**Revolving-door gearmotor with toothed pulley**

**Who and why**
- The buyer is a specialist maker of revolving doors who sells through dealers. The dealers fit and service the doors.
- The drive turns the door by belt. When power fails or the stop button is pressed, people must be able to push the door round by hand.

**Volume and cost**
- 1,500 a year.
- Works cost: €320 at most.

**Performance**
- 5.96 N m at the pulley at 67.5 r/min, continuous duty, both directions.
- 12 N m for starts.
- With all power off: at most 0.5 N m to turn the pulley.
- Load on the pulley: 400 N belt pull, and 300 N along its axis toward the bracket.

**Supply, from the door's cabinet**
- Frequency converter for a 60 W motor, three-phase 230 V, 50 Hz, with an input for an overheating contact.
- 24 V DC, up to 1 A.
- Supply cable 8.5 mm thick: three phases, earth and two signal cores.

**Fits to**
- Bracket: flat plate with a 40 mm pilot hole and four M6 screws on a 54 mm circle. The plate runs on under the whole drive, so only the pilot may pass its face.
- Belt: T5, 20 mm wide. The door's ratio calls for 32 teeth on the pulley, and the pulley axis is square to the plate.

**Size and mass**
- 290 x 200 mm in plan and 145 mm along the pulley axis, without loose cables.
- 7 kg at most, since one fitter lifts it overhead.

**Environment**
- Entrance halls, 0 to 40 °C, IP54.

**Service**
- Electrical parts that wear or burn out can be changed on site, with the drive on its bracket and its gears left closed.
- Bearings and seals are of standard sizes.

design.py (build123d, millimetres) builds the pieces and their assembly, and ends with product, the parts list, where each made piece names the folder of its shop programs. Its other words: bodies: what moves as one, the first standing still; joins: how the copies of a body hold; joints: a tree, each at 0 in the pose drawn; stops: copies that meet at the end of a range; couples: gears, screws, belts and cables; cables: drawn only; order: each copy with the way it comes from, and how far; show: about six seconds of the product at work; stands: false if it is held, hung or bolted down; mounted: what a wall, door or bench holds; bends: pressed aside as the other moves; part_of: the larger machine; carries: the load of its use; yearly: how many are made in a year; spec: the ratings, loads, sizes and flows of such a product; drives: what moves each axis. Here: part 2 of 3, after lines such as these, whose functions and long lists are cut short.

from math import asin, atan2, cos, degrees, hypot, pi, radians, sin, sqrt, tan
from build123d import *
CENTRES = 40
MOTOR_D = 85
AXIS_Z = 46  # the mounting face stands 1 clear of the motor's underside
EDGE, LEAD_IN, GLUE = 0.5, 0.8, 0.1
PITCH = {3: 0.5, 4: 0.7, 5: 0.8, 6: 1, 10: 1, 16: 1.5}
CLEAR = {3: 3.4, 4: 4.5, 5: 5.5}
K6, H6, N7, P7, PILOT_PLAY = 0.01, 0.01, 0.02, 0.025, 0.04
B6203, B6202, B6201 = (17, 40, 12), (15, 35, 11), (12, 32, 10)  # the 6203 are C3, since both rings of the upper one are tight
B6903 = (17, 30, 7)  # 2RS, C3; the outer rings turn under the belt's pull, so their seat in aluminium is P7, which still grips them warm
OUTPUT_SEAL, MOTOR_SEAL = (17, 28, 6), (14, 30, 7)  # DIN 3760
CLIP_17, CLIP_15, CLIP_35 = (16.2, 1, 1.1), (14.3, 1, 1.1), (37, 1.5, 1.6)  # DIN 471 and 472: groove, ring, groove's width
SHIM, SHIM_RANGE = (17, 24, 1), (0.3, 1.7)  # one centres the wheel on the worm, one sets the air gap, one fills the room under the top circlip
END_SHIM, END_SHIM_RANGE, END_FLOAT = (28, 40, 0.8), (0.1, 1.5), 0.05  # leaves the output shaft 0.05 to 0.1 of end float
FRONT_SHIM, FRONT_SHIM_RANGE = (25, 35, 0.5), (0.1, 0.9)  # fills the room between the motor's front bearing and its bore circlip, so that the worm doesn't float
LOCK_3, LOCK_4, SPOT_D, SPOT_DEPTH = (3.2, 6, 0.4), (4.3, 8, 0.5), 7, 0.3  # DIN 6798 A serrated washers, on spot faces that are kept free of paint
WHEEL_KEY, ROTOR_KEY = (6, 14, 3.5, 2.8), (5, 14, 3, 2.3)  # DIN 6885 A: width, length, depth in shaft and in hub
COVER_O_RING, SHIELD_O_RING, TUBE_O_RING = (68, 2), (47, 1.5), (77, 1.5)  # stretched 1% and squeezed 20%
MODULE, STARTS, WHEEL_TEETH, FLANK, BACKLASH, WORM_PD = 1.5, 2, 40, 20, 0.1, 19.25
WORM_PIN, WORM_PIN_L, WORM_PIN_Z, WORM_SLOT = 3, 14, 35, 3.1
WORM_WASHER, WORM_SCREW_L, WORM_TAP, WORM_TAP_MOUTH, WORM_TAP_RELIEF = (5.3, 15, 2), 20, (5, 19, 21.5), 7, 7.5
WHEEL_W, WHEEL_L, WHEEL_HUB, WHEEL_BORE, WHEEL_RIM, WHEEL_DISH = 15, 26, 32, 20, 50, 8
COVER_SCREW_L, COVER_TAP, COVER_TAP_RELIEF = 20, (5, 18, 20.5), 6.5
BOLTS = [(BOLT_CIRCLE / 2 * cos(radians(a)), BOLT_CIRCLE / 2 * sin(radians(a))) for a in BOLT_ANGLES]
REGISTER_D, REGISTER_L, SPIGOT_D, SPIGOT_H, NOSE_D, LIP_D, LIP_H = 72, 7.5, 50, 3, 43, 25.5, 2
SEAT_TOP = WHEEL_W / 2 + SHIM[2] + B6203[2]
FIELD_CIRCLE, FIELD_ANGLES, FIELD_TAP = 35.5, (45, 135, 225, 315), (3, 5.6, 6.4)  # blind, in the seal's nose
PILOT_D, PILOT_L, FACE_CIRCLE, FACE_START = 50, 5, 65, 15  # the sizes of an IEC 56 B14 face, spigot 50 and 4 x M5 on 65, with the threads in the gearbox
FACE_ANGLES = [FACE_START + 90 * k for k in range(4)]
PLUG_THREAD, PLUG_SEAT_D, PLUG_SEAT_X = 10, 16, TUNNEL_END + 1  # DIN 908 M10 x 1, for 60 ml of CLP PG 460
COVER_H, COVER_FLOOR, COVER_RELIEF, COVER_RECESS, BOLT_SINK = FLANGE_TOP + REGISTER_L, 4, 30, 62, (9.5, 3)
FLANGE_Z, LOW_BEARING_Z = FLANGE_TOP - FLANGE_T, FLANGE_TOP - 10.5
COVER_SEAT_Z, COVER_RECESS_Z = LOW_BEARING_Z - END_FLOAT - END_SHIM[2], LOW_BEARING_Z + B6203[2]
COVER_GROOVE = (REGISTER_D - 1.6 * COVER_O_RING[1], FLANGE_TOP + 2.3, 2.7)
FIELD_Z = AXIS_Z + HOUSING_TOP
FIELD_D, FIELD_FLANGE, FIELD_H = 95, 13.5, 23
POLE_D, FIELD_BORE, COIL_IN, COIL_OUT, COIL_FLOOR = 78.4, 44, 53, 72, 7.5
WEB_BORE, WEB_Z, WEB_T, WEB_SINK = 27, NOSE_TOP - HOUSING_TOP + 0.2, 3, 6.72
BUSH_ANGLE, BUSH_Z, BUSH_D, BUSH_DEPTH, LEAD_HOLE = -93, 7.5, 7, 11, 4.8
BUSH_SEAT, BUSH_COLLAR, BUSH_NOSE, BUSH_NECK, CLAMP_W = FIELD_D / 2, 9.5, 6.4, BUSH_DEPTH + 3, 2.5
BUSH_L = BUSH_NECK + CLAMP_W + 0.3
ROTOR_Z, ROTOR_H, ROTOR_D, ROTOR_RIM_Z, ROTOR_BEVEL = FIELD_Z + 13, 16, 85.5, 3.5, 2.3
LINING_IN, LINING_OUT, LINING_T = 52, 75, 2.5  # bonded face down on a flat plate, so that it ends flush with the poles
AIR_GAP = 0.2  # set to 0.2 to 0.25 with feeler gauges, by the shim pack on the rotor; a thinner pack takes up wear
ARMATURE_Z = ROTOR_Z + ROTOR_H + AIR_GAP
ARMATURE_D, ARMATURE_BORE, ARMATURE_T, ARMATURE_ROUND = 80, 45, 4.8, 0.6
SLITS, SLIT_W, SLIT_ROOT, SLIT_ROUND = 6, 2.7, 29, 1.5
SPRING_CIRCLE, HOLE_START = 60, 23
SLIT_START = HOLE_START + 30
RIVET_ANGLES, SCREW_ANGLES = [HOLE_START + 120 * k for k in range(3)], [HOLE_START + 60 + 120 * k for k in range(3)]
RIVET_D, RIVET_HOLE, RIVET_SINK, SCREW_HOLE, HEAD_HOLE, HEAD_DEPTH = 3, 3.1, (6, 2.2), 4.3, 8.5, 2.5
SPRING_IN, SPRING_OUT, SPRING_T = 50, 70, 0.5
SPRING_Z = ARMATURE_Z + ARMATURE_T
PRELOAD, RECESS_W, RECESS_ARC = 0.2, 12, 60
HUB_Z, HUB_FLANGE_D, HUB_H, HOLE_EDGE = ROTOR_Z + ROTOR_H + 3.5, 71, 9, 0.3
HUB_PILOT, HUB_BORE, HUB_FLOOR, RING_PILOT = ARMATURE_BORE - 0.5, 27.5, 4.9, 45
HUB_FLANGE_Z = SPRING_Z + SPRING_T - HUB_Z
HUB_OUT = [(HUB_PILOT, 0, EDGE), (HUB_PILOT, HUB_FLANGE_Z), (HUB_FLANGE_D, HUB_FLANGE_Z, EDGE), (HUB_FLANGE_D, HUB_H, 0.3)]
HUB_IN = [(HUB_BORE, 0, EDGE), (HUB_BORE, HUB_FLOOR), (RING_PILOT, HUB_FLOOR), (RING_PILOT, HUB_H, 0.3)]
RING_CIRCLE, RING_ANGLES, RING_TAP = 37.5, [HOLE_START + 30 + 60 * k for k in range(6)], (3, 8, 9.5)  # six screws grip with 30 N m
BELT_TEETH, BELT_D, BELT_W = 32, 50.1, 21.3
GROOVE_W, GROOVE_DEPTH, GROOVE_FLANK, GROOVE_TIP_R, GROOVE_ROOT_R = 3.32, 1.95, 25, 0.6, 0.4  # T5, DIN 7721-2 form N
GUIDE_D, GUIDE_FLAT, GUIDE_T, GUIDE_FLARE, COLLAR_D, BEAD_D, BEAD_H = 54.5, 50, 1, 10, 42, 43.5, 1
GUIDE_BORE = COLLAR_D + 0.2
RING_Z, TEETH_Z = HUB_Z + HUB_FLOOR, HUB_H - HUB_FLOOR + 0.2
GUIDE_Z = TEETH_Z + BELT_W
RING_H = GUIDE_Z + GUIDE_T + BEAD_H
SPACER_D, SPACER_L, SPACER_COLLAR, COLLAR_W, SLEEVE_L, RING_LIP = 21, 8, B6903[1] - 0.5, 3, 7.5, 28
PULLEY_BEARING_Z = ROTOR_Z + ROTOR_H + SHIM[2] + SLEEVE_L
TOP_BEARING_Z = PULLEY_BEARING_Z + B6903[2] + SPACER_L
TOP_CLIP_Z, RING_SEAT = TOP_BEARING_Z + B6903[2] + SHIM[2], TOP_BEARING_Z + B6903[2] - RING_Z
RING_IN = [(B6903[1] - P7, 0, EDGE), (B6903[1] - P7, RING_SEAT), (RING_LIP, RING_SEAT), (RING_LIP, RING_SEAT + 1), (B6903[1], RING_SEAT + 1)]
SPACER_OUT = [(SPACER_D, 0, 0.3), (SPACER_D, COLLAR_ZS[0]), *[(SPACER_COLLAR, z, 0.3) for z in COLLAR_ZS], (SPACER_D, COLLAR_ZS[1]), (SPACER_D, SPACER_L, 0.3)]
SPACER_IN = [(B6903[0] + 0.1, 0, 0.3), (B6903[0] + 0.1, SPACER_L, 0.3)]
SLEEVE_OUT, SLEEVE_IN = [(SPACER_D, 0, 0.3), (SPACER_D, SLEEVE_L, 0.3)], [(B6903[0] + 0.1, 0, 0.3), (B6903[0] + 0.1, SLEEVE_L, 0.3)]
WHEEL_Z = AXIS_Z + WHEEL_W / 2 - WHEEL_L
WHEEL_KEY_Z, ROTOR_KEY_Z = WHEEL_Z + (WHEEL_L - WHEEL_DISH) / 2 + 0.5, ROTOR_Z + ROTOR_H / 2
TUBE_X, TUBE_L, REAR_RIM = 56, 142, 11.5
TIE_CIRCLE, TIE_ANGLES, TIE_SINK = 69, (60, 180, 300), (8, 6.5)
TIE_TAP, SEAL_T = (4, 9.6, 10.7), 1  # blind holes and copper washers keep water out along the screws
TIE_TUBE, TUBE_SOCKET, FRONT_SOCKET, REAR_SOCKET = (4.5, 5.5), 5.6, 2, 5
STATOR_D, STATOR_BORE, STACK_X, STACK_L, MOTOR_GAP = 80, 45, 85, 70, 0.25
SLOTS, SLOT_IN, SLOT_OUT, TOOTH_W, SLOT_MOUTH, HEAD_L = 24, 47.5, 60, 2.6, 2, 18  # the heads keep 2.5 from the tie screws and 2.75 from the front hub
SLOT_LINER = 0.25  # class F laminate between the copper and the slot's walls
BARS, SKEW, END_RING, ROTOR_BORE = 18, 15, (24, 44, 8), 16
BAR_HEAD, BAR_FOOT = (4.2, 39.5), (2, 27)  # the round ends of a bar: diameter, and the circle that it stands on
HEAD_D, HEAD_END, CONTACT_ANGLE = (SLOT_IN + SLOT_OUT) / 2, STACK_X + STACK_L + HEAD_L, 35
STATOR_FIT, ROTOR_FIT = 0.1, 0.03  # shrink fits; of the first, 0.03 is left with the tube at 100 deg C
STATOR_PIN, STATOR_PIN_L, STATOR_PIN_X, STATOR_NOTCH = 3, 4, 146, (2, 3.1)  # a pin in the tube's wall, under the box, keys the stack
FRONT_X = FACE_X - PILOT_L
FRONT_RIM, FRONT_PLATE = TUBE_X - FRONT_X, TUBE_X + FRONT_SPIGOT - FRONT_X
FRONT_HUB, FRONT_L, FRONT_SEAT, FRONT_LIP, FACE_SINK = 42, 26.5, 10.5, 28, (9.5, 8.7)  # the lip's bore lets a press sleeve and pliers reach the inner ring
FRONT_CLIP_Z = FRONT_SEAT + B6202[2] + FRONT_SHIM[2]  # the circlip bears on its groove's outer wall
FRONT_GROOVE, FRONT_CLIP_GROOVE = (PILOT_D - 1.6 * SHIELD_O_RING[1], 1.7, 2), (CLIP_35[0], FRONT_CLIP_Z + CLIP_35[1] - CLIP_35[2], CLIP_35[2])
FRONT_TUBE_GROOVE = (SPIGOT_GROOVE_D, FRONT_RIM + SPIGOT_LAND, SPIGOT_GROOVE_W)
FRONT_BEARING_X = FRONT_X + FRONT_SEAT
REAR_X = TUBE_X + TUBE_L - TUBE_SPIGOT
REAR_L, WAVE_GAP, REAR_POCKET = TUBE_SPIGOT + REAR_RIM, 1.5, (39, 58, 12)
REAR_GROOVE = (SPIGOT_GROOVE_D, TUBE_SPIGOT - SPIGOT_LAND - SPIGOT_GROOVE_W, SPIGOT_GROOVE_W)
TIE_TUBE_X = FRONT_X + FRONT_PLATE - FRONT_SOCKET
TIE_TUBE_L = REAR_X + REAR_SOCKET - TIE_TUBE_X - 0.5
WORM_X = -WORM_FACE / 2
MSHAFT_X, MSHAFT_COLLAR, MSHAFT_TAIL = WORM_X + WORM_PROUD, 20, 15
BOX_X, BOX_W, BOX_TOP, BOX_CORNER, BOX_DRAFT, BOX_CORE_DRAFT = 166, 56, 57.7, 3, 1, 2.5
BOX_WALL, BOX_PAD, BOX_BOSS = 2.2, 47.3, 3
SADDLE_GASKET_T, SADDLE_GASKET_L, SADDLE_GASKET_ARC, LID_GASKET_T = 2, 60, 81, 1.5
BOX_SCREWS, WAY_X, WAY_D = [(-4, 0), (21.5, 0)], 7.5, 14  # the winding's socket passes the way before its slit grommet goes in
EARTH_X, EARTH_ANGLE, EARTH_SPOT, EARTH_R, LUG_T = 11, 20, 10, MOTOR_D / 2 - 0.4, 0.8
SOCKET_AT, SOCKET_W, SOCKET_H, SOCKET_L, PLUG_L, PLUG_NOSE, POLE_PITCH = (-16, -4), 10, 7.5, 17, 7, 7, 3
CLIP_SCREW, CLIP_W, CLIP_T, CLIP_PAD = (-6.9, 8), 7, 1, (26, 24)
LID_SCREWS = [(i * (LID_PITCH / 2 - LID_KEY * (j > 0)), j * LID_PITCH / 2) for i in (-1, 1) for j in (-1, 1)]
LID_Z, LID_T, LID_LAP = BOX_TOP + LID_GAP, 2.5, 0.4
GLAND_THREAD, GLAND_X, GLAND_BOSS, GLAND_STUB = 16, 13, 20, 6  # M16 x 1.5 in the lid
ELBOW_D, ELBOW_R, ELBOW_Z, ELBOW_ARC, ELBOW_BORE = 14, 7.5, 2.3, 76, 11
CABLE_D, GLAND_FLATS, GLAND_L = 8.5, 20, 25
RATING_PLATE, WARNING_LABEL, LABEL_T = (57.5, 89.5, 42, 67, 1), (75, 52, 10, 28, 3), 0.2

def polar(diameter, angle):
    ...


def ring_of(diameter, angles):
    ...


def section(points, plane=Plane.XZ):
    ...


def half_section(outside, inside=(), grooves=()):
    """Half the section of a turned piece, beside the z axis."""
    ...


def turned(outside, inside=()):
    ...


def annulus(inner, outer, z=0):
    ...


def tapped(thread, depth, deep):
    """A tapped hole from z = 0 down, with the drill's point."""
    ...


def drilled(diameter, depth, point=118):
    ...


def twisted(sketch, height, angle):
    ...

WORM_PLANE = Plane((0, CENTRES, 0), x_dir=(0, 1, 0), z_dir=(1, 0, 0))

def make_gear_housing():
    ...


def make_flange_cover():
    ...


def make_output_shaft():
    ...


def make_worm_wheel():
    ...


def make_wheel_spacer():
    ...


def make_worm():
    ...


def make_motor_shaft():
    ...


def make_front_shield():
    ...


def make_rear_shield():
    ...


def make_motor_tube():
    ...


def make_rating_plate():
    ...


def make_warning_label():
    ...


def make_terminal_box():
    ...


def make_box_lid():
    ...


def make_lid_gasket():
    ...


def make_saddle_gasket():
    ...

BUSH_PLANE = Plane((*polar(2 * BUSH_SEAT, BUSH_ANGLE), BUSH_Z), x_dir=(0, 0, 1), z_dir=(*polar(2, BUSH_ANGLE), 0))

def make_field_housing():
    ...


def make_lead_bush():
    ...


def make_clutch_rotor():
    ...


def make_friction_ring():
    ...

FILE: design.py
def make_armature():
    """Its hard skin runs on the rotor's soft poles without galling. The shop doesn't nitride, so it is a thin case"""
    with BuildPart() as armature:
        with BuildSketch() as plate:
            Circle(ARMATURE_D / 2)
            with PolarLocations(ARMATURE_D / 2, SLITS, SLIT_START):
                SlotOverall(ARMATURE_D - 2 * SLIT_ROOT, SLIT_W, mode=Mode.SUBTRACT)
            fillet(plate.vertices().filter_by(lambda v: hypot(v.X, v.Y) > ARMATURE_D / 2 - 0.01 and abs(v.Y) > 0.01), SLIT_ROUND)
            Circle(ARMATURE_BORE / 2, mode=Mode.SUBTRACT)
            with Locations(*ring_of(SPRING_CIRCLE, SCREW_ANGLES)):
                Circle(HEAD_HOLE / 2, mode=Mode.SUBTRACT)
        extrude(amount=ARMATURE_T)
        fillet(armature.faces().sort_by(Axis.Z)[-1].outer_wire().edges(), ARMATURE_ROUND)
        with Locations(*[Location((x, y, 0), (180, 0, 0)) for x, y in ring_of(SPRING_CIRCLE, RIVET_ANGLES)]):
            CounterBoreHole(RIVET_HOLE / 2, RIVET_SINK[0] / 2, RIVET_SINK[1], depth=ARMATURE_T)
    return armature.part


def make_ring_spring():
    with BuildPart() as spring:
        extrude(annulus(SPRING_IN, SPRING_OUT), SPRING_T)
        for angles, diameter in ((RIVET_ANGLES, RIVET_HOLE), (SCREW_ANGLES, SCREW_HOLE)):
            with Locations(*ring_of(SPRING_CIRCLE, angles)):
                Hole(diameter / 2)
    return spring.part


def make_pulley_hub():
    with BuildPart() as hub:
        revolve(half_section(HUB_OUT, HUB_IN), Axis.Z)
        with BuildSketch(Plane.XY.offset(HUB_FLANGE_Z)):
            for angle in SCREW_ANGLES:
                SlotArc(Edge.make_circle(SPRING_CIRCLE / 2, start_angle=angle - RECESS_ARC / 2, end_angle=angle + RECESS_ARC / 2), RECESS_W)
        extrude(amount=PRELOAD, mode=Mode.SUBTRACT)
        with Locations((0, 0, HUB_H)), Locations(*ring_of(SPRING_CIRCLE, SCREW_ANGLES)):
            CounterSinkHole(4 / 2, 4 / 2 + HOLE_EDGE, depth=HUB_H, counter_sink_angle=90)
        # Room for the rivets' heads, blind so that no dust falls through to the clutch
        with Locations(*[Location((x, y, HUB_FLANGE_Z), (180, 0, 0)) for x, y in ring_of(SPRING_CIRCLE, RIVET_ANGLES)]):
            add(drilled(HEAD_HOLE, HEAD_DEPTH), mode=Mode.SUBTRACT)
        with Locations((0, 0, HUB_FLOOR)), Locations(*ring_of(RING_CIRCLE, RING_ANGLES)):
            Hole(CLEAR[3] / 2, depth=HUB_FLOOR)
    return hub.part


def ring_contours(staked=True):
    """The toothed ring's collar is rolled over the guide flange; before that it stands higher."""
    neck = RING_H - BEAD_H
    top = RING_H if staked else neck + BEAD_H * (BEAD_D ** 2 - B6903[1] ** 2) / (COLLAR_D ** 2 - B6903[1] ** 2)
    end = [(COLLAR_D, neck), (BEAD_D, neck), (BEAD_D, top)] if staked else [(COLLAR_D, top)]
    pilot = [(RING_PILOT - PILOT_PLAY, 0, EDGE), (RING_PILOT - PILOT_PLAY, TEETH_Z)]
    return [*pilot, (BELT_D + 1, TEETH_Z), (BELT_D + 1, GUIDE_Z), (COLLAR_D, GUIDE_Z), *end], [*RING_IN, (B6903[1], top, LEAD_IN)]


def pulley_section():
    """Stock pulley bar, T5 with 32 teeth."""
    mouth, root, out = sqrt(BELT_D ** 2 - GROOVE_W ** 2) / 2, BELT_D / 2 - GROOVE_DEPTH, BELT_D / 2 + 0.5
    half = lambda x: GROOVE_W / 2 + (x - mouth) * tan(radians(GROOVE_FLANK))
    with BuildSketch() as sketch:
        Circle(BELT_D / 2)
        with PolarLocations(0, BELT_TEETH):
            Polygon((root, -half(root)), (out, -half(out)), (out, half(out)), (root, half(root)), align=None, mode=Mode.SUBTRACT)
        fillet(sketch.vertices().filter_by(lambda v: hypot(v.X, v.Y) > mouth), GROOVE_TIP_R)
        fillet(sketch.vertices().filter_by(lambda v: hypot(v.X, v.Y) < root + 0.1), GROOVE_ROOT_R)
    return sketch.sketch


def make_toothed_ring(staked=True):
    with BuildPart() as ring:
        extrude(pulley_section(), 2 * RING_H)
        revolve(half_section(*ring_contours(staked)), Axis.Z, mode=Mode.INTERSECT)
        with Locations(*[Location((x, y, 0), (180, 0, 0)) for x, y in ring_of(RING_CIRCLE, RING_ANGLES)]):
            add(tapped(*RING_TAP), mode=Mode.SUBTRACT)
    return ring.part


def guide_face(lift, rim=GUIDE_D, bore=GUIDE_BORE):
    """The guide flange's lower or upper face as (radius, z) points."""
    return [(bore / 2, lift), (GUIDE_FLAT / 2, lift), (rim / 2, lift + (rim - GUIDE_FLAT) / 2 * tan(radians(GUIDE_FLARE)))]


def make_guide_flange():
    with BuildPart() as flange:
        revolve(section(guide_face(0) + guide_face(GUIDE_T)[::-1]), Axis.Z)
    return flange.part


def make_bearing_spacer():
    return turned(SPACER_OUT, SPACER_IN)


def make_gap_sleeve():
    return turned(SLEEVE_OUT, SLEEVE_IN)


# ---- Bought parts

def make_inner_ring(bore, outside, width):
    shoulder = bore + 0.32 * (outside - bore)
    return turned([(shoulder, 0), (shoulder, width)], [(bore, 0, 0.3), (bore, width, 0.3)])


def make_outer_ring(bore, outside, width, seal=0.3, rim=None):
    """With balls, cage and both seals as one"""
    shoulder, rim = bore + 0.32 * (outside - bore) + 0.1, rim or outside - 0.32 * (outside - bore)
    return turned([(outside, 0, 0.3), (outside, width, 0.3)], [(rim, 0), (rim, seal), (shoulder, seal), (shoulder, width - seal), (rim, width - seal), (rim, width)])


def make_washer(bore, outside, thickness):
    return turned([(outside, 0), (outside, thickness)], [(bore, 0), (bore, thickness)])


def make_shim(bore, outside, thickness):
    return make_washer(bore + 0.1, outside - 0.25, thickness)


def make_spring_pin(diameter, length):
    return make_washer(0.6 * diameter, diameter, length)


def make_lip_seal(shaft, outside, width):
    """Its rubber rim is 0.2 over the bore; its open side faces -z, toward the oil."""
    r, R = shaft / 2, outside / 2 + 0.1
    with BuildPart() as seal:
        revolve(section([(R, 0), (R, width), (r + 0.5, width), (r + 0.5, 3), (r - 0.15, 1.6), (r + 0.6, 0.6), (r + 1.8, 0.6), (r + 1.8, width - 1.5), (R - 1.4, width - 1.5), (R - 1.4, 0)]), Axis.Z)
    return seal.part


def make_o_ring(bore, cord):
    """Stretched in its groove, and drawn half its squeeze into each wall."""
    with BuildPart() as ring:
        Torus((bore + 1.2 * cord) / 2, cord / 2)
    return ring.part


def make_circlip(groove, thickness, back, lug, inner=False):
    """DIN 471, or DIN 472 for a bore, as it sits in its groove; the eyes are at +x."""
    way, r = -1 if inner else 1, groove / 2
    eye = r + way * lug * 0.58
    with BuildPart() as clip:
        with BuildSketch():
            with Locations((-way * back * 0.22, 0)):
                Circle(r + way * back * 0.78)
            if inner:
                Circle(r)
                with Locations((back * 0.22, 0)):
                    Circle(r - back * 0.78, mode=Mode.SUBTRACT)
            eyes = ring_of(2 * eye, (-degrees(3.4 / eye), degrees(3.4 / eye)))
            with Locations(*eyes):
                RectangleRounded(lug * 1.05, 4.2, 1.2)
            Circle(r, mode=Mode.INTERSECT if inner else Mode.SUBTRACT)
            Rectangle(2 * r, 2.8, align=(Align.MIN, Align.CENTER), mode=Mode.SUBTRACT)
            with Locations(*eyes):
                Circle(0.85, mode=Mode.SUBTRACT)
        extrude(amount=thickness)
    return clip.part


def make_key(width, length, *_):
    with BuildPart() as key:
        with BuildSketch(Plane.YZ):
            SlotOverall(length, width, rotation=90)
        extrude(amount=width)
    return key.part


def make_wave_washer():
    """Three waves, drawn 0.1 higher than its room."""
    t, rise = 0.3, (WAVE_GAP + 0.1 - 0.3) / 2
    rims = [Edge.make_spline([Vector(*polar(d, a), rise * (1 + cos(radians(3 * a)))) for a in range(0, 360, 15)], periodic=True) for d in (26, 31)]
    with BuildPart() as washer:
        add(Solid.extrude(Face.make_surface_from_curves(*rims), (0, 0, t)))
    return washer.part


def make_screw(thread, length, head, height, rounded, key=None):
    """Hexagon socket, or a cross recess if there is no key size."""
    with BuildPart() as screw:
        revolve(half_section([(thread, -length, 0.12 * thread), (thread, 0), (head, 0), (head, height)]), Axis.Z)
        fillet(screw.edges().filter_by(GeomType.CIRCLE).group_by(Axis.Z)[-1], rounded)
        with BuildSketch(Plane.XY.offset(height)):
            if key:
                RegularPolygon(key / 2, 6, major_radius=False)
            else:
                Rectangle(thread, thread / 4)
                Rectangle(thread / 4, thread)
        extrude(amount=-0.55 * height, mode=Mode.SUBTRACT)
    return screw.part


def make_cap_screw(thread, length):
    return make_screw(thread, length, 1.5 * thread + 1, thread, thread / 10, thread - 1)


def make_pan_screw(thread, length):
    head, height = {3: (5.6, 2.4), 4: (8, 3.1)}[thread]
    return make_screw(thread, length, head, height, height / 2)


def make_button_screw(thread, length):
    head, height = 1.9 * thread, 0.55 * thread
    return make_screw(thread, length, head, height, 0.45 * thread, {3: 2, 4: 2.5}[thread])


def make_countersunk_screw(thread, length):
    head = 2.24 * thread
    with BuildPart() as screw:
        revolve(half_section([(thread, -length, 0.12 * thread), (thread, (thread - head) / 2), (head, 0)]), Axis.Z)
        with BuildSketch():
            RegularPolygon((thread - 1) / 2, 6, major_radius=False)
        extrude(amount=-0.4 * thread, mode=Mode.SUBTRACT)
    return screw.part


def make_rivet(grip):
    head, height = 0.875 * RIVET_D, 0.6 * RIVET_D
    with BuildPart() as rivet:
        with BuildSketch(Plane.XZ):
            with BuildLine():
                Polyline((head, 0), (RIVET_D / 2, 0), (RIVET_D / 2, -grip), (head, -grip))
                TangentArc((0, height), (head, 0), tangent=(1, 0))
                TangentArc((0, -grip - height), (head, -grip), tangent=(1, 0))
                Line((0, height), (0, -grip - height))
            make_face()
        revolve(axis=Axis.Z)
    return rivet.part


def stator_slots(inset=0):
    edge = lambda r: r * tan(pi / SLOTS) - TOOTH_W / 2 - inset
    near, far = SLOT_IN / 2 + inset, SLOT_OUT / 2 - inset
    with BuildSketch() as sketch, PolarLocations(0, SLOTS, 180 / SLOTS):
        Polygon((near, -edge(near)), (far, -edge(far)), (far, edge(far)), (near, edge(near)), align=None)
    return sketch.sketch


def make_stator():
    """The 140 sheets of 0.5 as one stack"""
    with BuildPart() as stack:
        with BuildSketch():
            add(annulus(STATOR_BORE, STATOR_D + STATOR_FIT))
            add(stator_slots(), mode=Mode.SUBTRACT)
            with PolarLocations(STATOR_BORE / 2, SLOTS, 180 / SLOTS):
                Rectangle(4, SLOT_MOUTH, mode=Mode.SUBTRACT)
            with Locations(*ring_of(TIE_CIRCLE, TIE_ANGLES)):
                Circle(TUBE_SOCKET / 2, mode=Mode.SUBTRACT)
            with Locations((STATOR_D / 2, 0)):
                Rectangle(2 * STATOR_NOTCH[0], STATOR_NOTCH[1], mode=Mode.SUBTRACT)
        extrude(amount=STACK_L)
    return stack.part


def make_winding():
    """Three phases, each 1,260 turns of 0.22 wire, with a pressed and taped head at each end, as one solid; the liners and wedges that fill the room round it in the slots aren't drawn"""
    with BuildPart() as winding:
        with BuildSketch(Plane.XZ):
            with Locations(*[(HEAD_D / 2, z) for z in (-HEAD_L / 2 - 1, STACK_L + HEAD_L / 2 + 1)]):
                RectangleRounded((SLOT_OUT - SLOT_IN) / 2, HEAD_L - 2, 2.5)
        revolve(axis=Axis.Z)
        extrude(Pos(0, 0, -6) * stator_slots(SLOT_LINER), STACK_L + 12)
    return winding.part


def rotor_bars(inset=0):
    """Pear-shaped, so that the teeth between them have one width from tip to root."""
    flank = 90 + degrees(asin((BAR_HEAD[0] - BAR_FOOT[0]) / (BAR_HEAD[1] - BAR_FOOT[1])))
    rim = lambda end, angle: Vector(end[1] / 2, 0) + Vector(polar(end[0] - 2 * inset, angle))
    with BuildSketch() as bar:
        with BuildLine():
            ThreePointArc(rim(BAR_HEAD, -flank), rim(BAR_HEAD, 0), rim(BAR_HEAD, flank))
            Line(rim(BAR_HEAD, flank), rim(BAR_FOOT, flank))
            ThreePointArc(rim(BAR_FOOT, flank), rim(BAR_FOOT, 180), rim(BAR_FOOT, -flank))
            Line(rim(BAR_FOOT, -flank), rim(BAR_HEAD, -flank))
        make_face()
    with BuildSketch() as sketch, PolarLocations(0, BARS):
        add(bar.sketch)
    return sketch.sketch


def make_rotor():
    with BuildPart() as stack:
        extrude(annulus(ROTOR_BORE, STATOR_BORE - 2 * MOTOR_GAP), STACK_L)
        add(twisted(rotor_bars(), STACK_L, SKEW), mode=Mode.SUBTRACT)
    return stack.part


def make_cage():
    with BuildPart() as cage:
        for z in (-END_RING[2], STACK_L):
            extrude(annulus(*END_RING[:2], z), END_RING[2])
        add(twisted(rotor_bars(0.1), STACK_L, SKEW))
    return cage.part


def make_thermal_contact():
    return turned([(8, 0), (8, 3.5, 1)])


def make_coil():
    height = FIELD_H - COIL_FLOOR - 0.5
    return turned([(COIL_OUT - 2 * GLUE, 0, EDGE), (COIL_OUT - 2 * GLUE, height)], [(COIL_IN + 2 * GLUE, 0, EDGE), (COIL_IN + 2 * GLUE, height)])


# T1, T2, U, V, W and one empty way, as (across, up) on the connector's end
POLES = [(i * POLE_PITCH, SOCKET_H / 2 + j * POLE_PITCH / 2) for j in (1, -1) for i in (1, 0, -1)]
CATCH, LATCH_T, LATCH_W = 0.5, 0.8, 4


def connector_nose(play):
    """The plug's nose, seen along y; one cut corner keys it."""
    with BuildSketch(Plane.XZ) as sketch:
        with Locations((0, SOCKET_H / 2)):
            Rectangle(SOCKET_W - 1.8 + play, SOCKET_H - 1.8 + play)
        chamfer(sketch.vertices().group_by(Axis.Y)[0].sort_by(Axis.X)[0], 1.2)
    return sketch.sketch


def wire_entries(y, way):
    return [Location((x, y, z), (-90 * way, 0, 0)) for x, z in POLES]


def make_motor_socket():
    """Its mouth is at y = 0. The crimped contacts aren't drawn"""
    with BuildPart() as housing:
        Box(SOCKET_W, SOCKET_L, SOCKET_H, align=(Align.CENTER, Align.MIN, Align.MIN))
        extrude(connector_nose(0.2), -PLUG_NOSE - 0.2, mode=Mode.SUBTRACT)
        extrude(section([(0.5, SOCKET_H), (2, SOCKET_H), (2, SOCKET_H + CATCH)], Plane.YZ), LATCH_W / 2, both=True)
        with Locations(*wire_entries(SOCKET_L, 1)):
            Hole(1, depth=3)
    return housing.part


def make_supply_plug():
    """The crimped contacts aren't drawn"""
    top, arm = SOCKET_H + CATCH + 0.1 + LATCH_T, SOCKET_H + CATCH + 0.1
    with BuildPart() as housing:
        Box(SOCKET_W, PLUG_L, SOCKET_H, align=(Align.CENTER, Align.MAX, Align.MIN))
        extrude(connector_nose(0), -PLUG_NOSE)
        chamfer(housing.edges().group_by(Axis.Y)[-1], 0.3)
        # The latch hooks over the socket's catch
        extrude(section([(-PLUG_L, SOCKET_H), (1.5 - PLUG_L, SOCKET_H), (1.5 - PLUG_L, arm), (2.05, arm), (2.05, SOCKET_H + 0.05), (2.8, SOCKET_H + 0.05), (4, arm), (4, top), (-PLUG_L, top)], Plane.YZ),
                LATCH_W / 2, both=True)
        with Locations(*wire_entries(-PLUG_L, -1)):
            Hole(1, depth=3)
    return housing.part


def make_socket_clip():
    """Its origin is under the socket's middle."""
    a, screw = SOCKET_W / 2, CLIP_SCREW[0] - SOCKET_AT[0]
    with BuildPart() as clip:
        extrude(section([(-a - CLIP_T, 0), (-a, 0), (-a, SOCKET_H), (a, SOCKET_H), (a, 0), (screw + 3.4, 0), (screw + 3.4, CLIP_T), (a + CLIP_T, CLIP_T),
                         (a + CLIP_T, SOCKET_H + CLIP_T), (-a - CLIP_T, SOCKET_H + CLIP_T)]), CLIP_W / 2, both=True)
        fillet(clip.edges().filter_by(Axis.Y).group_by(Axis.Z)[-1], CLIP_T)
        with Locations((screw, 0, CLIP_T)):
            Hole(CLEAR[3] / 2, depth=CLIP_T)
    return clip.part


def make_lead_clamp():
    """Its ear is pinched shut, so that the bush's nose grips the sleeve."""
    with BuildPart() as clamp:
        with BuildSketch():
            Circle(BUSH_NOSE / 2 + 0.4)
            with Locations((BUSH_NOSE / 2 + 0.8, 0)):
                RectangleRounded(1.8, 2.6, 0.6)
                RectangleRounded(0.9, 1.8, 0.3, mode=Mode.SUBTRACT)
            Circle(BUSH_NOSE / 2 - 0.02, mode=Mode.SUBTRACT)
        extrude(amount=CLAMP_W)
    return clamp.part


def make_earth_lug():
    with BuildPart() as lug:
        with BuildSketch():
            Circle(4)
            Rectangle(9, 3.5, align=(Align.MIN, Align.CENTER))
            Circle(2.15, mode=Mode.SUBTRACT)
        extrude(amount=LUG_T)
        with Locations(Location((8, 0, 1.7), (0, 90, 0))):
            Cylinder(1.7, 5)
            Hole(1, depth=3)
    return lug.part


ELBOW_AXIS = Axis((ELBOW_R, 0, ELBOW_Z), (0, 1, 0))
GLAND_HEAD = Pos(ELBOW_R, 0, ELBOW_Z) * Rot(0, ELBOW_ARC, 0) * Pos(-ELBOW_R, 0, 0) * Rot(0, 0, 90)


def make_gland():
    with BuildPart() as head:
        for start, length in ((0, 5.5), (8.5, 11)):
            with BuildSketch(Plane.XY.offset(start)):
                RegularPolygon(GLAND_FLATS / 2, 6, major_radius=False)
                Circle(GLAND_FLATS / 2 + 1.2, mode=Mode.INTERSECT)
            extrude(amount=length)
        # Grip ribs on every other flat of the cap nut
        with BuildSketch(Plane.XY.offset(9.5)), PolarLocations(GLAND_FLATS / 2, 3, 90), GridLocations(0, 1.1, 1, 8):
            Rectangle(0.9, 0.5)
        extrude(amount=9, mode=Mode.SUBTRACT)
        revolve(half_section([(17, 0), (17, 19.5), (18.5, 19.5), (18.5, GLAND_L)]), Axis.Z)
        fillet(head.edges().filter_by(GeomType.CIRCLE).group_by(Axis.Z)[-1], 3.5)
        # The turns of the cap nut's thread that stay in view
        for z in (6, 7.3):
            extrude(annulus(15.6, 18, z), 0.7, mode=Mode.SUBTRACT)
        Hole(CABLE_D / 2)
    with BuildPart() as gland:
        revolve(half_section([(GLAND_THREAD, -GLAND_STUB, EDGE), (GLAND_THREAD, 0), (GLAND_FLATS, 0), (GLAND_FLATS, ELBOW_Z, EDGE)], [(ELBOW_BORE, -GLAND_STUB, EDGE), (ELBOW_BORE, ELBOW_Z)]), Axis.Z)
        revolve(annulus(ELBOW_BORE, ELBOW_D, ELBOW_Z), ELBOW_AXIS, ELBOW_ARC)
        with Locations(GLAND_HEAD):
            add(head.part)
    return gland.part


def make_fill_plug():
    return make_screw(PLUG_THREAD, 8, 14, 3, 0.5, 5)


def make_grommet():
    sleeve = WAY_D + 0.3
    return turned([(sleeve, -10, EDGE), (sleeve, 0), (WAY_D + 2, 0), (WAY_D + 2, 1)], [(WAY_D - 2, -10), (WAY_D - 2, 1, EDGE)])


# ---- Places

MOTOR = Pos(0, 0, AXIS_Z) * WORM_PLANE.location
BOX = Plane((BOX_X, CENTRES, AXIS_Z), x_dir=(1, 0, 0), z_dir=(0, 1, 0)).location
GLAND = BOX * Pos(GLAND_X, 0, LID_Z + LID_T)
EARTH = BOX * Rot(EARTH_ANGLE, 0, 0) * Pos(EARTH_X, 0, EARTH_R) * Rot(0, 0, 180)
SOCKET = BOX * Pos(*SOCKET_AT, BOX_PAD)
BUSH = Pos(0, 0, FIELD_Z) * BUSH_PLANE.location
FLIP = Rot(180, 0, 0)


def on_motor(x, across=(0, 0)):
    return MOTOR * Pos(*across, x)


def on_tube(label):
    return Pos(label[0] + label[1] / 2, CENTRES, AXIS_Z) * Rot(label[2] + label[3] / 2 - 90, 0, 0)


if __name__ == "__main__":
    shim, clip_17, lock_3 = make_shim(*SHIM), make_circlip(*CLIP_17[:2], 2.3, 3.8), make_washer(*LOCK_3)
    inner_6203, outer_6203 = make_inner_ring(*B6203), make_outer_ring(*B6203)
    inner_6903, outer_6903 = make_inner_ring(*B6903), make_outer_ring(*B6903)
    output_bearings, pulley_bearings = (LOW_BEARING_Z, AXIS_Z + SEAT_TOP - B6203[2]), (PULLEY_BEARING_Z, TOP_BEARING_Z)
    assembly = Compound(children=[
        Pos(0, 0, AXIS_Z) * make_gear_housing(),  # Gear housing-1
        Location() * make_flange_cover(),  # Flange cover-1
        Pos(0, 0, COVER_GROOVE[1] + COVER_GROOVE[2] / 2) * make_o_ring(*COVER_O_RING),  # Cover O-ring-1
        Pos(0, 0, COVER_SEAT_Z) * make_shim(*END_SHIM),  # End shim-1
        *[Pos(x, y, FLANGE_Z + BOLT_SINK[1]) * FLIP * make_cap_screw(5, COVER_SCREW_L) for x, y in BOLTS],  # Cover screw
        on_motor(PLUG_SEAT_X) * FLIP * make_washer(PLUG_THREAD + 0.2, 13.9, 1),  # Plug ring-1
        on_motor(PLUG_SEAT_X - 1) * FLIP * make_fill_plug(),  # Fill plug-1
        Pos(0, 0, LOW_BEARING_Z) * make_output_shaft(),  # Output shaft-1
        Pos(0, 0, WHEEL_Z) * make_worm_wheel(),  # Worm wheel-1
        Pos(0, 0, WHEEL_Z + WHEEL_L - WHEEL_DISH) * make_wheel_spacer(),  # Wheel spacer-1
        Pos(WHEEL_BORE / 2 - WHEEL_KEY[2], 0, WHEEL_KEY_Z) * make_key(*WHEEL_KEY),  # Wheel key-1
        *[Pos(0, 0, z) * shim for z in (WHEEL_Z + WHEEL_L, ROTOR_Z + ROTOR_H, TOP_CLIP_Z - SHIM[2])],  # Shim
        *[Pos(0, 0, z) * inner_6203 for z in output_bearings],  # Output bearing inner
        *[Pos(0, 0, z) * outer_6203 for z in output_bearings],  # Output bearing outer
        Pos(0, 0, AXIS_Z + SEAT_TOP + LIP_H) * make_lip_seal(*OUTPUT_SEAL),  # Output seal-1

        Pos(0, 0, FIELD_Z) * make_field_housing(),  # Field housing-1
        Pos(0, 0, FIELD_Z + COIL_FLOOR) * make_coil(),  # Clutch coil-1
        BUSH * Pos(0, 0, -BUSH_DEPTH) * make_lead_bush(),  # Lead bush-1
        BUSH * Pos(0, 0, BUSH_NECK - BUSH_DEPTH) * make_lead_clamp(),  # Lead clamp-1
        *[Pos(x, y, FIELD_Z + WEB_Z + WEB_T) * make_countersunk_screw(3, 8) for x, y in ring_of(FIELD_CIRCLE, FIELD_ANGLES)],  # Field screw
        *[Pos(0, 0, z) * Rot(0, 0, -100) * clip_17 for z in (ROTOR_Z - CLIP_17[1], TOP_CLIP_Z)],  # Output circlip
        Pos(B6203[0] / 2 - ROTOR_KEY[2], 0, ROTOR_KEY_Z) * make_key(*ROTOR_KEY),  # Rotor key-1
        Pos(0, 0, ROTOR_Z) * make_clutch_rotor(),  # Clutch rotor-1
        Pos(0, 0, ROTOR_Z + ROTOR_H - LINING_T) * make_friction_ring(),  # Friction ring-1
        Pos(0, 0, ARMATURE_Z) * make_armature(),  # Armature-1
        Pos(0, 0, SPRING_Z) * make_ring_spring(),  # Ring spring-1
        *[Pos(x, y, SPRING_Z + SPRING_T) * make_rivet(ARMATURE_T - RIVET_SINK[1] + SPRING_T) for x, y in ring_of(SPRING_CIRCLE, RIVET_ANGLES)],  # Rivet
        *[Pos(x, y, SPRING_Z + PRELOAD) * FLIP * make_button_screw(4, 6) for x, y in ring_of(SPRING_CIRCLE, SCREW_ANGLES)],  # Spring screw
        Pos(0, 0, HUB_Z) * make_pulley_hub(),  # Pulley hub-1
        Pos(0, 0, RING_Z) * make_toothed_ring(),  # Toothed ring-1
        *[Pos(x, y, HUB_Z) * FLIP * make_button_screw(3, 12) for x, y in ring_of(RING_CIRCLE, RING_ANGLES)],  # Ring screw
        Pos(0, 0, RING_Z + GUIDE_Z) * make_guide_flange(),  # Guide flange-1
        *[Pos(0, 0, z) * inner_6903 for z in pulley_bearings],  # Pulley bearing inner
        *[Pos(0, 0, z) * outer_6903 for z in pulley_bearings],  # Pulley bearing outer
        Pos(0, 0, PULLEY_BEARING_Z + B6903[2]) * make_bearing_spacer(),  # Bearing spacer-1
        Pos(0, 0, PULLEY_BEARING_Z - SLEEVE_L) * make_gap_sleeve(),  # Gap sleeve-1
        on_motor(MSHAFT_X) * make_motor_shaft(),  # Motor shaft-1
        on_motor(WORM_X) * make_worm(),  # Worm-1
        on_motor(WORM_X + WORM_PIN_Z, (-WORM_PIN_L / 2, 0)) * Rot(0, 90, 0) * make_spring_pin(WORM_PIN, WORM_PIN_L),  # Worm pin-1
        on_motor(WORM_X) * FLIP * make_washer(*WORM_WASHER),  # Worm washer-1
        on_motor(WORM_X - WORM_WASHER[2]) * FLIP * make_cap_screw(5, WORM_SCREW_L),  # Worm screw-1
        on_motor(STACK_X) * make_rotor(),  # Motor rotor-1
        on_motor(STACK_X) * make_cage(),  # Rotor cage-1
        on_motor(FRONT_X) * make_front_shield(),  # Front shield-1
        on_motor(FRONT_X + FRONT_GROOVE[1] + FRONT_GROOVE[2] / 2) * make_o_ring(*SHIELD_O_RING),  # Shield O-ring-1
        on_motor(FRONT_X) * make_lip_seal(*MOTOR_SEAL),  # Motor seal-1
        on_motor(FRONT_BEARING_X) * make_inner_ring(*B6202),  # Front bearing inner-1
        on_motor(FRONT_BEARING_X) * make_outer_ring(*B6202),  # Front bearing outer-1
        on_motor(FRONT_BEARING_X - CLIP_15[1]) * make_circlip(*CLIP_15[:2], 2.2, 3.6),  # Shaft circlip-1
        on_motor(FRONT_BEARING_X + B6202[2]) * make_shim(*FRONT_SHIM),  # Front shim-1
        on_motor(FRONT_X + FRONT_CLIP_Z) * make_circlip(*CLIP_35[:2], 3.4, 5.4, inner=True),  # Bore circlip-1
        *[on_motor(FRONT_X + FRONT_PLATE - FACE_SINK[1], at) * make_washer(5.2, 8.9, SEAL_T) for at in ring_of(FACE_CIRCLE, FACE_ANGLES)],  # Face seal
        *[on_motor(FRONT_X + FRONT_PLATE - FACE_SINK[1] + SEAL_T, at) * make_cap_screw(5, 12) for at in ring_of(FACE_CIRCLE, FACE_ANGLES)],  # Face screw
        on_motor(TUBE_X) * make_motor_tube(),  # Motor tube-1
        on_motor(STACK_X) * make_stator(),  # Stator-1
        on_motor(STATOR_PIN_X, (MOTOR_D / 2 - STATOR_PIN_L - 0.05, 0)) * Rot(0, 90, 0) * make_spring_pin(STATOR_PIN, STATOR_PIN_L),  # Stator pin-1
        *[on_motor(TIE_TUBE_X, at) * make_washer(*TIE_TUBE, TIE_TUBE_L) for at in ring_of(TIE_CIRCLE, TIE_ANGLES)],  # Tie tube
        on_motor(STACK_X) * make_winding(),  # Winding-1
        on_motor(HEAD_END, polar(HEAD_D, CONTACT_ANGLE)) * make_thermal_contact(),  # Thermal contact-1
        on_motor(REAR_X) * make_inner_ring(*B6201),  # Rear bearing inner-1
        on_motor(REAR_X) * make_outer_ring(*B6201),  # Rear bearing outer-1
        on_motor(REAR_X + B6201[2] - 0.05) * make_wave_washer(),  # Wave washer-1
        on_motor(REAR_X) * make_rear_shield(),  # Rear shield-1
        *[on_motor(x + groove[1] + groove[2] / 2) * make_o_ring(*TUBE_O_RING) for x, groove in ((FRONT_X, FRONT_TUBE_GROOVE), (REAR_X, REAR_GROOVE))],  # Tube O-ring
        *[on_motor(REAR_X + REAR_L - TIE_SINK[1], at) * make_washer(4.2, 7.9, SEAL_T) for at in ring_of(TIE_CIRCLE, TIE_ANGLES)],  # Tie seal
        *[on_motor(REAR_X + REAR_L - TIE_SINK[1] + SEAL_T, at) * make_cap_screw(4, 150) for at in ring_of(TIE_CIRCLE, TIE_ANGLES)],  # Tie screw
        BOX * make_saddle_gasket(),  # Saddle gasket-1
        BOX * make_terminal_box(),  # Terminal box-1
        BOX * Pos(WAY_X, 0, BOX_PAD) * make_grommet(),  # Grommet-1
        *[BOX * Pos(x, y, BOX_PAD - SPOT_DEPTH) * lock_3 for x, y in BOX_SCREWS],  # Box washer
        *[BOX * Pos(x, y, BOX_PAD - SPOT_DEPTH + LOCK_3[2]) * make_pan_screw(3, 10) for x, y in BOX_SCREWS],  # Box screw
        SOCKET * make_motor_socket(),  # Motor socket-1
        SOCKET * make_supply_plug(),  # Supply plug-1
        BOX * Pos(SOCKET_AT[0], CLIP_SCREW[1], BOX_PAD) * make_socket_clip(),  # Socket clip-1
        BOX * Pos(*CLIP_SCREW, BOX_PAD + CLIP_T) * make_pan_screw(3, 5),  # Clip screw-1
        *[EARTH * Pos(0, 0, z) * make_washer(*LOCK_4) for z in (0, LOCK_4[2] + LUG_T)],  # Earth washer
        EARTH * Pos(0, 0, LOCK_4[2]) * make_earth_lug(),  # Earth lug-1
        EARTH * Pos(0, 0, 2 * LOCK_4[2] + LUG_T) * make_pan_screw(4, 6),  # Earth screw-1
        BOX * Pos(0, 0, (BOX_TOP + LID_Z - LID_GASKET_T) / 2) * make_lid_gasket(),  # Lid gasket-1
        BOX * Pos(0, 0, LID_Z) * make_box_lid(),  # Box lid-1
        *[BOX * Pos(x, y, LID_Z + LID_T - SPOT_DEPTH) * lock_3 for x, y in LID_SCREWS],  # Lid washer
        *[BOX * Pos(x, y, LID_Z + LID_T - SPOT_DEPTH + LOCK_3[2]) * make_pan_screw(3, 8) for x, y in LID_SCREWS],  # Lid screw
        GLAND * make_gland(),  # Cable gland-1
        on_tube(RATING_PLATE) * make_rating_plate(),  # Rating plate-1
        on_tube(WARNING_LABEL) * make_warning_label(),  # Warning label-1
    ])


# ---- Product

def copies(name, count):
    return [f"{name}-{k + 1}" for k in range(count)]


def made(folder, material, finish, **more):
    return {"folder": folder, "material": material, "finish": finish, **more}


def bought(name, material, finish, grams, **more):
    return {"bought": name, "material": material, "finish": finish, "grams": grams, **more}


def male(diameter, length, plain=0):
    return [{"male": True, "d": diameter, "pitch": PITCH[diameter], "from": [0, 0, -plain], "to": [0, 0, -length]}]


def put(names, way=None, travel=0, **more):
    step = {"put": [names] if isinstance(names, str) else names, **more}
    return {**step, "from": way, "travel": travel} if way else step


def at(place, point, heading=None):
    """A cable's point, and its heading there, from a piece's coordinates."""
    here = (place * Pos(*point)).position
    ahead = [list((place * Pos(*point) * Pos(*heading)).position - here)] if heading else []
    return ["frame", [round(v, 2) for v in here], *ahead]


def cable(diameter, finish, *through):
    return {"d": diameter, "finish": finish, "through": list(through)}


UP, DOWN, REAR, FRONT, OUT = [0, 0, 1], [0, 0, -1], [1, 0, 0], [-1, 0, 0], [0, 1, 0]
RADIAL, EARTH_WAY = [*polar(2, BUSH_ANGLE), 0], [0, *polar(2, EARTH_ANGLE)]
MOTOR_KIT = "frameless induction motor 80 x 45 x 70, 4 poles, 3 x 230 V 60 W 0.42 Nm, class F, taped heads, with thermal cut-out"
WORM_SET = "worm gear set, centres 40, ratio 20, module 1.5: case-hardened and ground worm, throated CuSn12 wheel"
CONNECTOR = "wire-to-wire connector, 6 poles at 3 mm, 600 V 5 A, keyed and latched"
ZINC = "#aebcbd zinc steel"
FLOOR = Location()
LEAD_D, CORE_D, STRIPPED = 1.3, 1.7, 4
LOOP_AT, LOOP_R, LOOP_Z = (14.5, 9.5), 7, 52
SLEEVE_RUN = [(-14, -60, 71.5), (-28, -63.5, 70.5), (-44, -59.5, 68.5), (-64.5, -44.5, 64.5), (-82.5, -28, 60.5), (-93, -12, 56.5), (-93.5, 5, 52.5), (-92, 24, 48.5),
              (-86.5, 49, 42.5), (-78, 74, 35.5), (-66, 96, 28.5), (-51.5, 109.5, 23.5), (-37, 123, 18.5)]
SHRINK_START, SHRINK_END = at(FLOOR, (-22, 130, 15.5), (1, 0.2, -0.15)), at(FLOOR, (0, 132.5, 12.5), (1, 0.08, -0.15))
SLEEVE = [at(BUSH, (0, 0, BUSH_L - BUSH_DEPTH), UP), *[at(FLOOR, p) for p in SLEEVE_RUN], SHRINK_START]


def clutch_wire(side, colour, tail, heading):
    """From the coil, through the bush and the sleeve, to its free end, which is stripped and tinned."""
    bare = Vector(tail[-1]) - Vector(heading).normalized() * STRIPPED
    return [cable(CORE_D, f"{colour} plastic", at(BUSH, (1, 0.9 * side, (COIL_OUT - FIELD_D) / 2), UP), *SLEEVE, SHRINK_END, *[at(FLOOR, p) for p in tail[:-1]], at(FLOOR, bare, heading)),
            cable(1, "tin", at(FLOOR, bare, heading), at(FLOOR, tail[-1], heading))]


def lanes(pole, share):
    """A wire's place in its bundle, as (lane, layer)."""
    across, up = POLES[pole]
    return across * share, (up - SOCKET_H / 2) * share


def motor_lead(pole, colour):
    """From the thermal contact (poles 0 and 1) or the winding's head, through the grommet and along the box's lower wall to the socket"""
    (across, up), (lane, layer) = POLES[pole], lanes(pole, 0.5)
    contact, x = on_motor(HEAD_END, polar(HEAD_D, CONTACT_ANGLE)) * Rot(0, 0, CONTACT_ANGLE - 75), WAY_X - 3 - lane
    start = at(contact, (3.8, 1.6 * (pole - 0.5), 1.8), REAR) if pole < 2 else at(BOX, (x, -layer, SLOT_OUT / 2), UP)
    return cable(LEAD_D, f"{colour} plastic", start, *[at(BOX, (x, -layer, z), UP) for z in (38, BOX_PAD - 0.5)],
                 at(BOX, (1.5 - lane, 7, 52.5 + layer), (-0.4, 1, 0)), at(BOX, (-9, 19.5 - lane, 51.5 + layer), FRONT), at(SOCKET, (across, SOCKET_L, up), (0, -1, 0)))


def service_loop(lane, layer):
    """From the sheath's end in the gland, round its elbow, and in a loop under the lid, which so lifts 70 clear of the box"""
    radius, z = LOOP_R - lane, LOOP_Z + layer
    turn = [at(BOX * Pos(*LOOP_AT, z) * Rot(0, 0, angle), (radius, 0, 0), (0, -1, 0)) for angle in (180, 90, 0)]
    return [at(GLAND * GLAND_HEAD, (layer, -lane, 0), DOWN), at(GLAND, (lane, layer - 2, 2 - GLAND_STUB), (-0.2, 0, -1)), *turn,
            at(BOX, (LOOP_AT[0] + radius, -7, z), (0, -1, 0)), at(BOX, (8, lane - 19.5, z), FRONT)]


def cable_core(pole, colour):
    (across, up), (lane, layer) = POLES[pole], lanes(pole, 0.6)
    return cable(CORE_D, f"{colour} plastic", *service_loop(lane, layer), at(BOX, (-9, lane - 20.5, LOOP_Z + layer), FRONT), at(SOCKET, (across, -PLUG_L, up), (0, 1, 0)))


def earth_core():
    """The longest core, so the last to come under strain; it takes the empty way's place in the loop."""
    return cable(CORE_D, "#9bb52a plastic", *service_loop(*lanes(5, 0.6)), at(BOX, (-9, -23, 45.5), FRONT), at(BOX, (-14, -19, 45.5), OUT), at(BOX, (-9, -15, 45.5), REAR),
                 at(EARTH, (10.5, 0, LOCK_4[2] + 1.7), FRONT))


product = {
    "name": "Revolving-door gearmotor with clutch and toothed pulley",
    "yearly": 1500,
    "part_of": "revolving door",
    "stands": False,
    "mounted": ["Flange cover-1"],
    "pieces": {
        "Gear housing": made("gear_housing", "aluminium A356", "#8e8f90 aluminium"),
        "Flange cover": made("flange_cover", "aluminium 6061-T6", "aluminium"),
        "Output shaft": made("output_shaft", "steel C45", "steel"),
        "Wheel spacer": made("wheel_spacer", "free-cutting steel 11SMnPb30", "steel"),
        "Motor shaft": made("motor_shaft", "steel C45", "steel"),
        "Front shield": made("front_shield", "aluminium 6061-T6", "aluminium"),
        "Rear shield": made("rear_shield", "aluminium 6061-T6", "aluminium"),
        "Motor tube": made("motor_tube", "aluminium 6063-T6", "black paint"),
        "Terminal box": made("terminal_box", "aluminium A380", "black paint"),
        "Box lid": made("box_lid", "aluminium A380", "black paint"),
        "Saddle gasket": made("saddle_gasket", "foam", "black rubber"),
        "Lid gasket": made("lid_gasket", "foam", "black rubber"),
        "Rating plate": made("rating_plate", "PET", "#c3c8ca plastic", flexible=True),
        "Warning label": made("warning_label", "PET", "#c3c8ca plastic", flexible=True),
        "Field housing": made("field_housing", "mild steel S235", ZINC),
        "Lead bush": made("lead_bush", "PA6", "black plastic"),
        "Clutch rotor": made("clutch_rotor", "mild steel S235", ZINC),
        "Friction ring": made("friction_ring", "phenolic laminate", "#4a3b2c plastic"),
        "Armature": made("armature", "mild steel S235", "#77706a steel"),
        "Ring spring": made("ring_spring", "spring steel", "blackened steel", flexible=True),
        "Pulley hub": made("pulley_hub", "free-cutting steel 11SMnPb30", ZINC),
        "Toothed ring": made("toothed_ring", "aluminium 6061-T6", "aluminium", set=True),
        "Guide flange": made("guide_flange", "steel DC01", ZINC),
        "Bearing spacer": made("bearing_spacer", "free-cutting steel 11SMnPb30", "steel"),
        "Gap sleeve": made("gap_sleeve", "free-cutting steel 11SMnPb30", "steel"),
        "Worm": bought(WORM_SET, "case-hardening steel 16MnCr5", "steel", 54),
        "Worm wheel": bought(WORM_SET, "phosphor bronze", "bronze", 286),
        "Stator": bought(MOTOR_KIT, "electrical steel M400-50A", "#55585c steel", 1340),
        "Winding": bought(MOTOR_KIT, "copper", "copper", 340),
        "Thermal contact": bought(MOTOR_KIT, "plastic", "white plastic", 0.3),
        "Motor rotor": bought(MOTOR_KIT, "electrical steel M400-50A", "#55585c steel", 430),
        "Rotor cage": bought(MOTOR_KIT, "aluminium", "aluminium", 135),
        "Clutch coil": bought("potted solenoid coil 24 V DC 20 W, 29 ohm, with varistor and leads", "copper", "copper", 135),
        "Output bearing inner": bought("ball bearing 6203-2RS C3", "bearing steel 100Cr6", "steel", 22),
        "Output bearing outer": bought("ball bearing 6203-2RS C3", "bearing steel 100Cr6", "steel", 43),
        "Front bearing inner": {"bought": "BEARING 6202"},
        "Front bearing outer": {"bought": "BEARING 6202"},
        "Rear bearing inner": {"bought": "BEARING 6201"},
        "Rear bearing outer": {"bought": "BEARING 6201"},
        "Pulley bearing inner": bought("ball bearing 6903-2RS C3", "bearing steel 100Cr6", "steel", 6),
        "Pulley bearing outer": bought("ball bearing 6903-2RS C3", "bearing steel 100Cr6", "#7a2622 plastic", 12),
        "Output seal": bought("radial shaft seal DIN 3760 A 17x28x6 FKM", "rubber FKM", "#5a3428 rubber", 4),
        "Motor seal": bought("radial shaft seal DIN 3760 A 14x30x7 FKM", "rubber FKM", "#5a3428 rubber", 6),
        "Cover O-ring": {"bought": "ORING 68x2", "material": "rubber FKM"},
        "Shield O-ring": {"bought": "ORING 47x1.5", "material": "rubber FKM"},
        "Tube O-ring": {"bought": "ORING 77x1.5", "material": "rubber FKM"},
        "Output circlip": bought("circlip DIN 471 17x1", "spring steel", "blackened steel", 0.8, flexible=True),
        "Shaft circlip": bought("circlip DIN 471 15x1", "spring steel", "blackened steel", 0.7, flexible=True),
        "Bore circlip": bought("circlip DIN 472 35x1.5", "spring steel", "blackened steel", 3.5, flexible=True),
        "Wave washer": bought("wave spring washer 26x31x0.3 for bearing 6201, free height 3", "spring steel", "blackened steel", 0.6, flexible=True),
        "Shim": bought("shim rings DIN 988 17x24x1, a pack picked by gauge from {} to {}".format(*SHIM_RANGE), "steel", "steel", 1.8),
        "End shim": bought("shim rings DIN 988 28x40x0.8, a pack picked by gauge from {} to {}".format(*END_SHIM_RANGE), "steel", "steel", 4),
        "Front shim": bought("shim rings DIN 988 25x35x0.5, a pack picked by gauge from {} to {}".format(*FRONT_SHIM_RANGE), "steel", "steel", 1.8),
        "Wheel key": bought("parallel key DIN 6885 A 6x6x14", "steel", "steel", 3.5),
        "Rotor key": bought("parallel key DIN 6885 A 5x5x14", "steel", "steel", 2.5),
        "Worm pin": bought("spring pin ISO 8752 3x14", "spring steel", "blackened steel", 0.5),
        "Stator pin": bought("spring pin ISO 8752 3x4", "spring steel", "blackened steel", 0.15),
        "Worm washer": bought("heavy washer DIN 7349 5.3x15x2, 200 HV", "steel", "steel", 2.4),
        "Worm screw": {"bought": f"ISO4762 M5x{WORM_SCREW_L}"},
        "Tie tube": bought(f"insulating tube, glass-epoxy, class F, 5.5 x 4.5, cut to {TIE_TUBE_L:g}", "glass-epoxy laminate", "#b9b56a plastic", 2),
        "Fill plug": bought("screw plug DIN 908 M10x1", "steel", "zinc steel", 7, threads=male(PLUG_THREAD, 8)),
        "Plug ring": bought("sealing washer DIN 7603 A 10x14x1", "copper", "copper", 0.6),
        "Face seal": bought("sealing washer DIN 7603 A 5x9x1", "copper", "copper", 0.4),
        "Tie seal": bought("sealing washer DIN 7603 A 4x8x1", "copper", "copper", 0.3),
        "Cover screw": {"bought": f"ISO4762 M5x{COVER_SCREW_L}"},
        "Field screw": {"bought": "ISO10642 M3x8"},
        "Ring screw": {"bought": "ISO7380 M3x12"},
        "Face screw": {"bought": "ISO4762 M5x12"},
        "Tie screw": bought("tie screw M4 x 150, socket head, threaded 20", "steel", "zinc steel", 16, threads=male(4, 150, 130)),
        "Spring screw": {"bought": "ISO7380 M4x6"},
        "Rivet": {"bought": "RIVET 3x3.1"},
        "Box screw": {"bought": "ISO7045 M3x10"},
        "Clip screw": {"bought": "ISO7045 M3x5"},
        "Lid screw": {"bought": "ISO7045 M3x8"},
        "Earth screw": {"bought": "ISO7045 M4x6"},
        # Serrated washers are drawn flat and without their teeth
        "Earth washer": bought("serrated lock washer DIN 6798 A 4.3", "spring steel", "zinc steel", 0.15),
        "Box washer": bought("serrated lock washer DIN 6798 A 3.2, captive on its screw", "spring steel", "zinc steel", 0.06),
        "Lid washer": bought("serrated lock washer DIN 6798 A 3.2, captive on its screw", "spring steel", "zinc steel", 0.06),
        "Earth lug": bought("ring terminal DIN 46234 4-1, earth", "copper", "tin", 0.6),
        "Motor socket": bought(f"socket of a {CONNECTOR}", "PA6 V0", "white plastic", 1.6),
        "Supply plug": bought(f"plug of a {CONNECTOR}", "PA6 V0", "white plastic", 1.4),
        "Socket clip": bought("flat cable clip 10 x 7.5, one hole", "PA6", "black plastic", 0.3),
        "Lead clamp": bought("one-ear clamp 6.4", "stainless steel 304", "steel", 0.3),
        "Grommet": bought("slit sleeve grommet 14 x 12", "rubber NBR", "black rubber", 0.7),
        "Cable gland": bought("angled cable gland M16x1.5, 5 to 10 mm, IP68", "PA6", "#868d8f plastic", 11, threads=male(GLAND_THREAD, GLAND_STUB)),
    },
    "bodies": {
        "frame": ["Gear housing-1"],
        "motor shaft": ["Motor shaft-1", "Worm-1", "Worm pin-1", "Worm washer-1", "Worm screw-1", "Motor rotor-1", "Rotor cage-1", "Front bearing inner-1", "Rear bearing inner-1", "Shaft circlip-1"],
        "output shaft": ["Output shaft-1", "Worm wheel-1", "Wheel spacer-1", "Wheel key-1", "Rotor key-1", "Clutch rotor-1", "Friction ring-1", "Bearing spacer-1", "Gap sleeve-1",
                         *copies("Shim", 3), *copies("Output circlip", 2), *copies("Output bearing inner", 2), *copies("Pulley bearing inner", 2)],
        "pulley": ["Pulley hub-1", "Toothed ring-1", "Guide flange-1", *copies("Spring screw", 3), *copies("Ring screw", 6), *copies("Pulley bearing outer", 2)],
        "armature": ["Armature-1", "Ring spring-1", *copies("Rivet", 3)],
    },
    # The gland and the screws of gearbox and clutch are set with thread locker, which is not listed as a join (the earth, box and lid screws go in dry)
    "joins": [
        ["Stator-1", "Motor tube-1", "press"], ["Motor rotor-1", "Motor shaft-1", "press"], ["Worm pin-1", "Motor shaft-1", "press"], ["Stator pin-1", "Motor tube-1", "press"],
        ["Front bearing inner-1", "Motor shaft-1", "press"], ["Rear bearing inner-1", "Motor shaft-1", "press"],
        *[[ring, "Output shaft-1", "press"] for ring in copies("Output bearing inner", 2)],
        *[[ring, "Toothed ring-1", "press"] for ring in copies("Pulley bearing outer", 2)],
        ["Output bearing outer-2", "Gear housing-1", "press"], ["Output seal-1", "Gear housing-1", "press"], ["Motor seal-1", "Front shield-1", "press"],
        *[[clip, "Output shaft-1", "snap"] for clip in copies("Output circlip", 2)], ["Shaft circlip-1", "Motor shaft-1", "snap"], ["Bore circlip-1", "Front shield-1", "snap"],
        ["Clutch coil-1", "Field housing-1", "glue"], ["Lead bush-1", "Field housing-1", "glue"], ["Friction ring-1", "Clutch rotor-1", "glue"],
        *[[rivet, "Ring spring-1", "stake"] for rivet in copies("Rivet", 3)],
        ["Toothed ring-1", "Guide flange-1", "stake"], ["Lead clamp-1", "Lead bush-1", "crimp"], ["Motor socket-1", "Socket clip-1", "clamp"], ["Supply plug-1", "Motor socket-1", "snap"],
        ["Grommet-1", "Terminal box-1", "press"], ["Rating plate-1", "Motor tube-1", "glue"], ["Warning label-1", "Motor tube-1", "glue"],
    ],
    "joints": [
        {"name": "output", "type": "hinge", "on": "frame", "moves": "output shaft", "at": [0, 0, AXIS_Z], "axis": UP},
        {"name": "motor", "type": "hinge", "on": "frame", "moves": "motor shaft", "at": [STACK_X, CENTRES, AXIS_Z], "axis": REAR},
        # The closed clutch locks the pulley to the shaft by friction, and the open one leaves it free; here its angle is its slip, held at 0 while the clutch is closed
        {"name": "pulley", "type": "hinge", "on": "output shaft", "moves": "pulley", "at": [0, 0, RING_Z], "axis": UP},
        {"name": "clutch", "type": "slide", "on": "pulley", "moves": "armature", "at": [0, 0, ARMATURE_Z], "axis": DOWN, "range": [0, AIR_GAP]},
    ],
    "stops": [{"joint": "clutch", "at": AIR_GAP, "between": ["Armature-1", "Clutch rotor-1"]}, {"joint": "clutch", "at": 0, "between": ["Ring spring-1", "Pulley hub-1"]}],
    "bends": [["Ring spring-1", screw] for screw in copies("Spring screw", 3)],
    "couples": [{"follows": "motor", "drive": "output", "ratio": WHEEL_TEETH / STARTS, "between": ["Worm-1", "Worm wheel-1"]}],
    # 0.42 N m x 20 x 0.71 = 5.96 N m at 67.5 r/min; the motor's breakdown torque is twice that.
    # The warm coil's 520 ampere-turns draw the armature in with 400 N and hold it with 1,550 N at a radius of 31.
    "drives": [{"joint": "output", "by": ["Stator-1", "Motor rotor-1"], "rated": 5.96, "peak": 12, "speed": 405, "brake": False}],
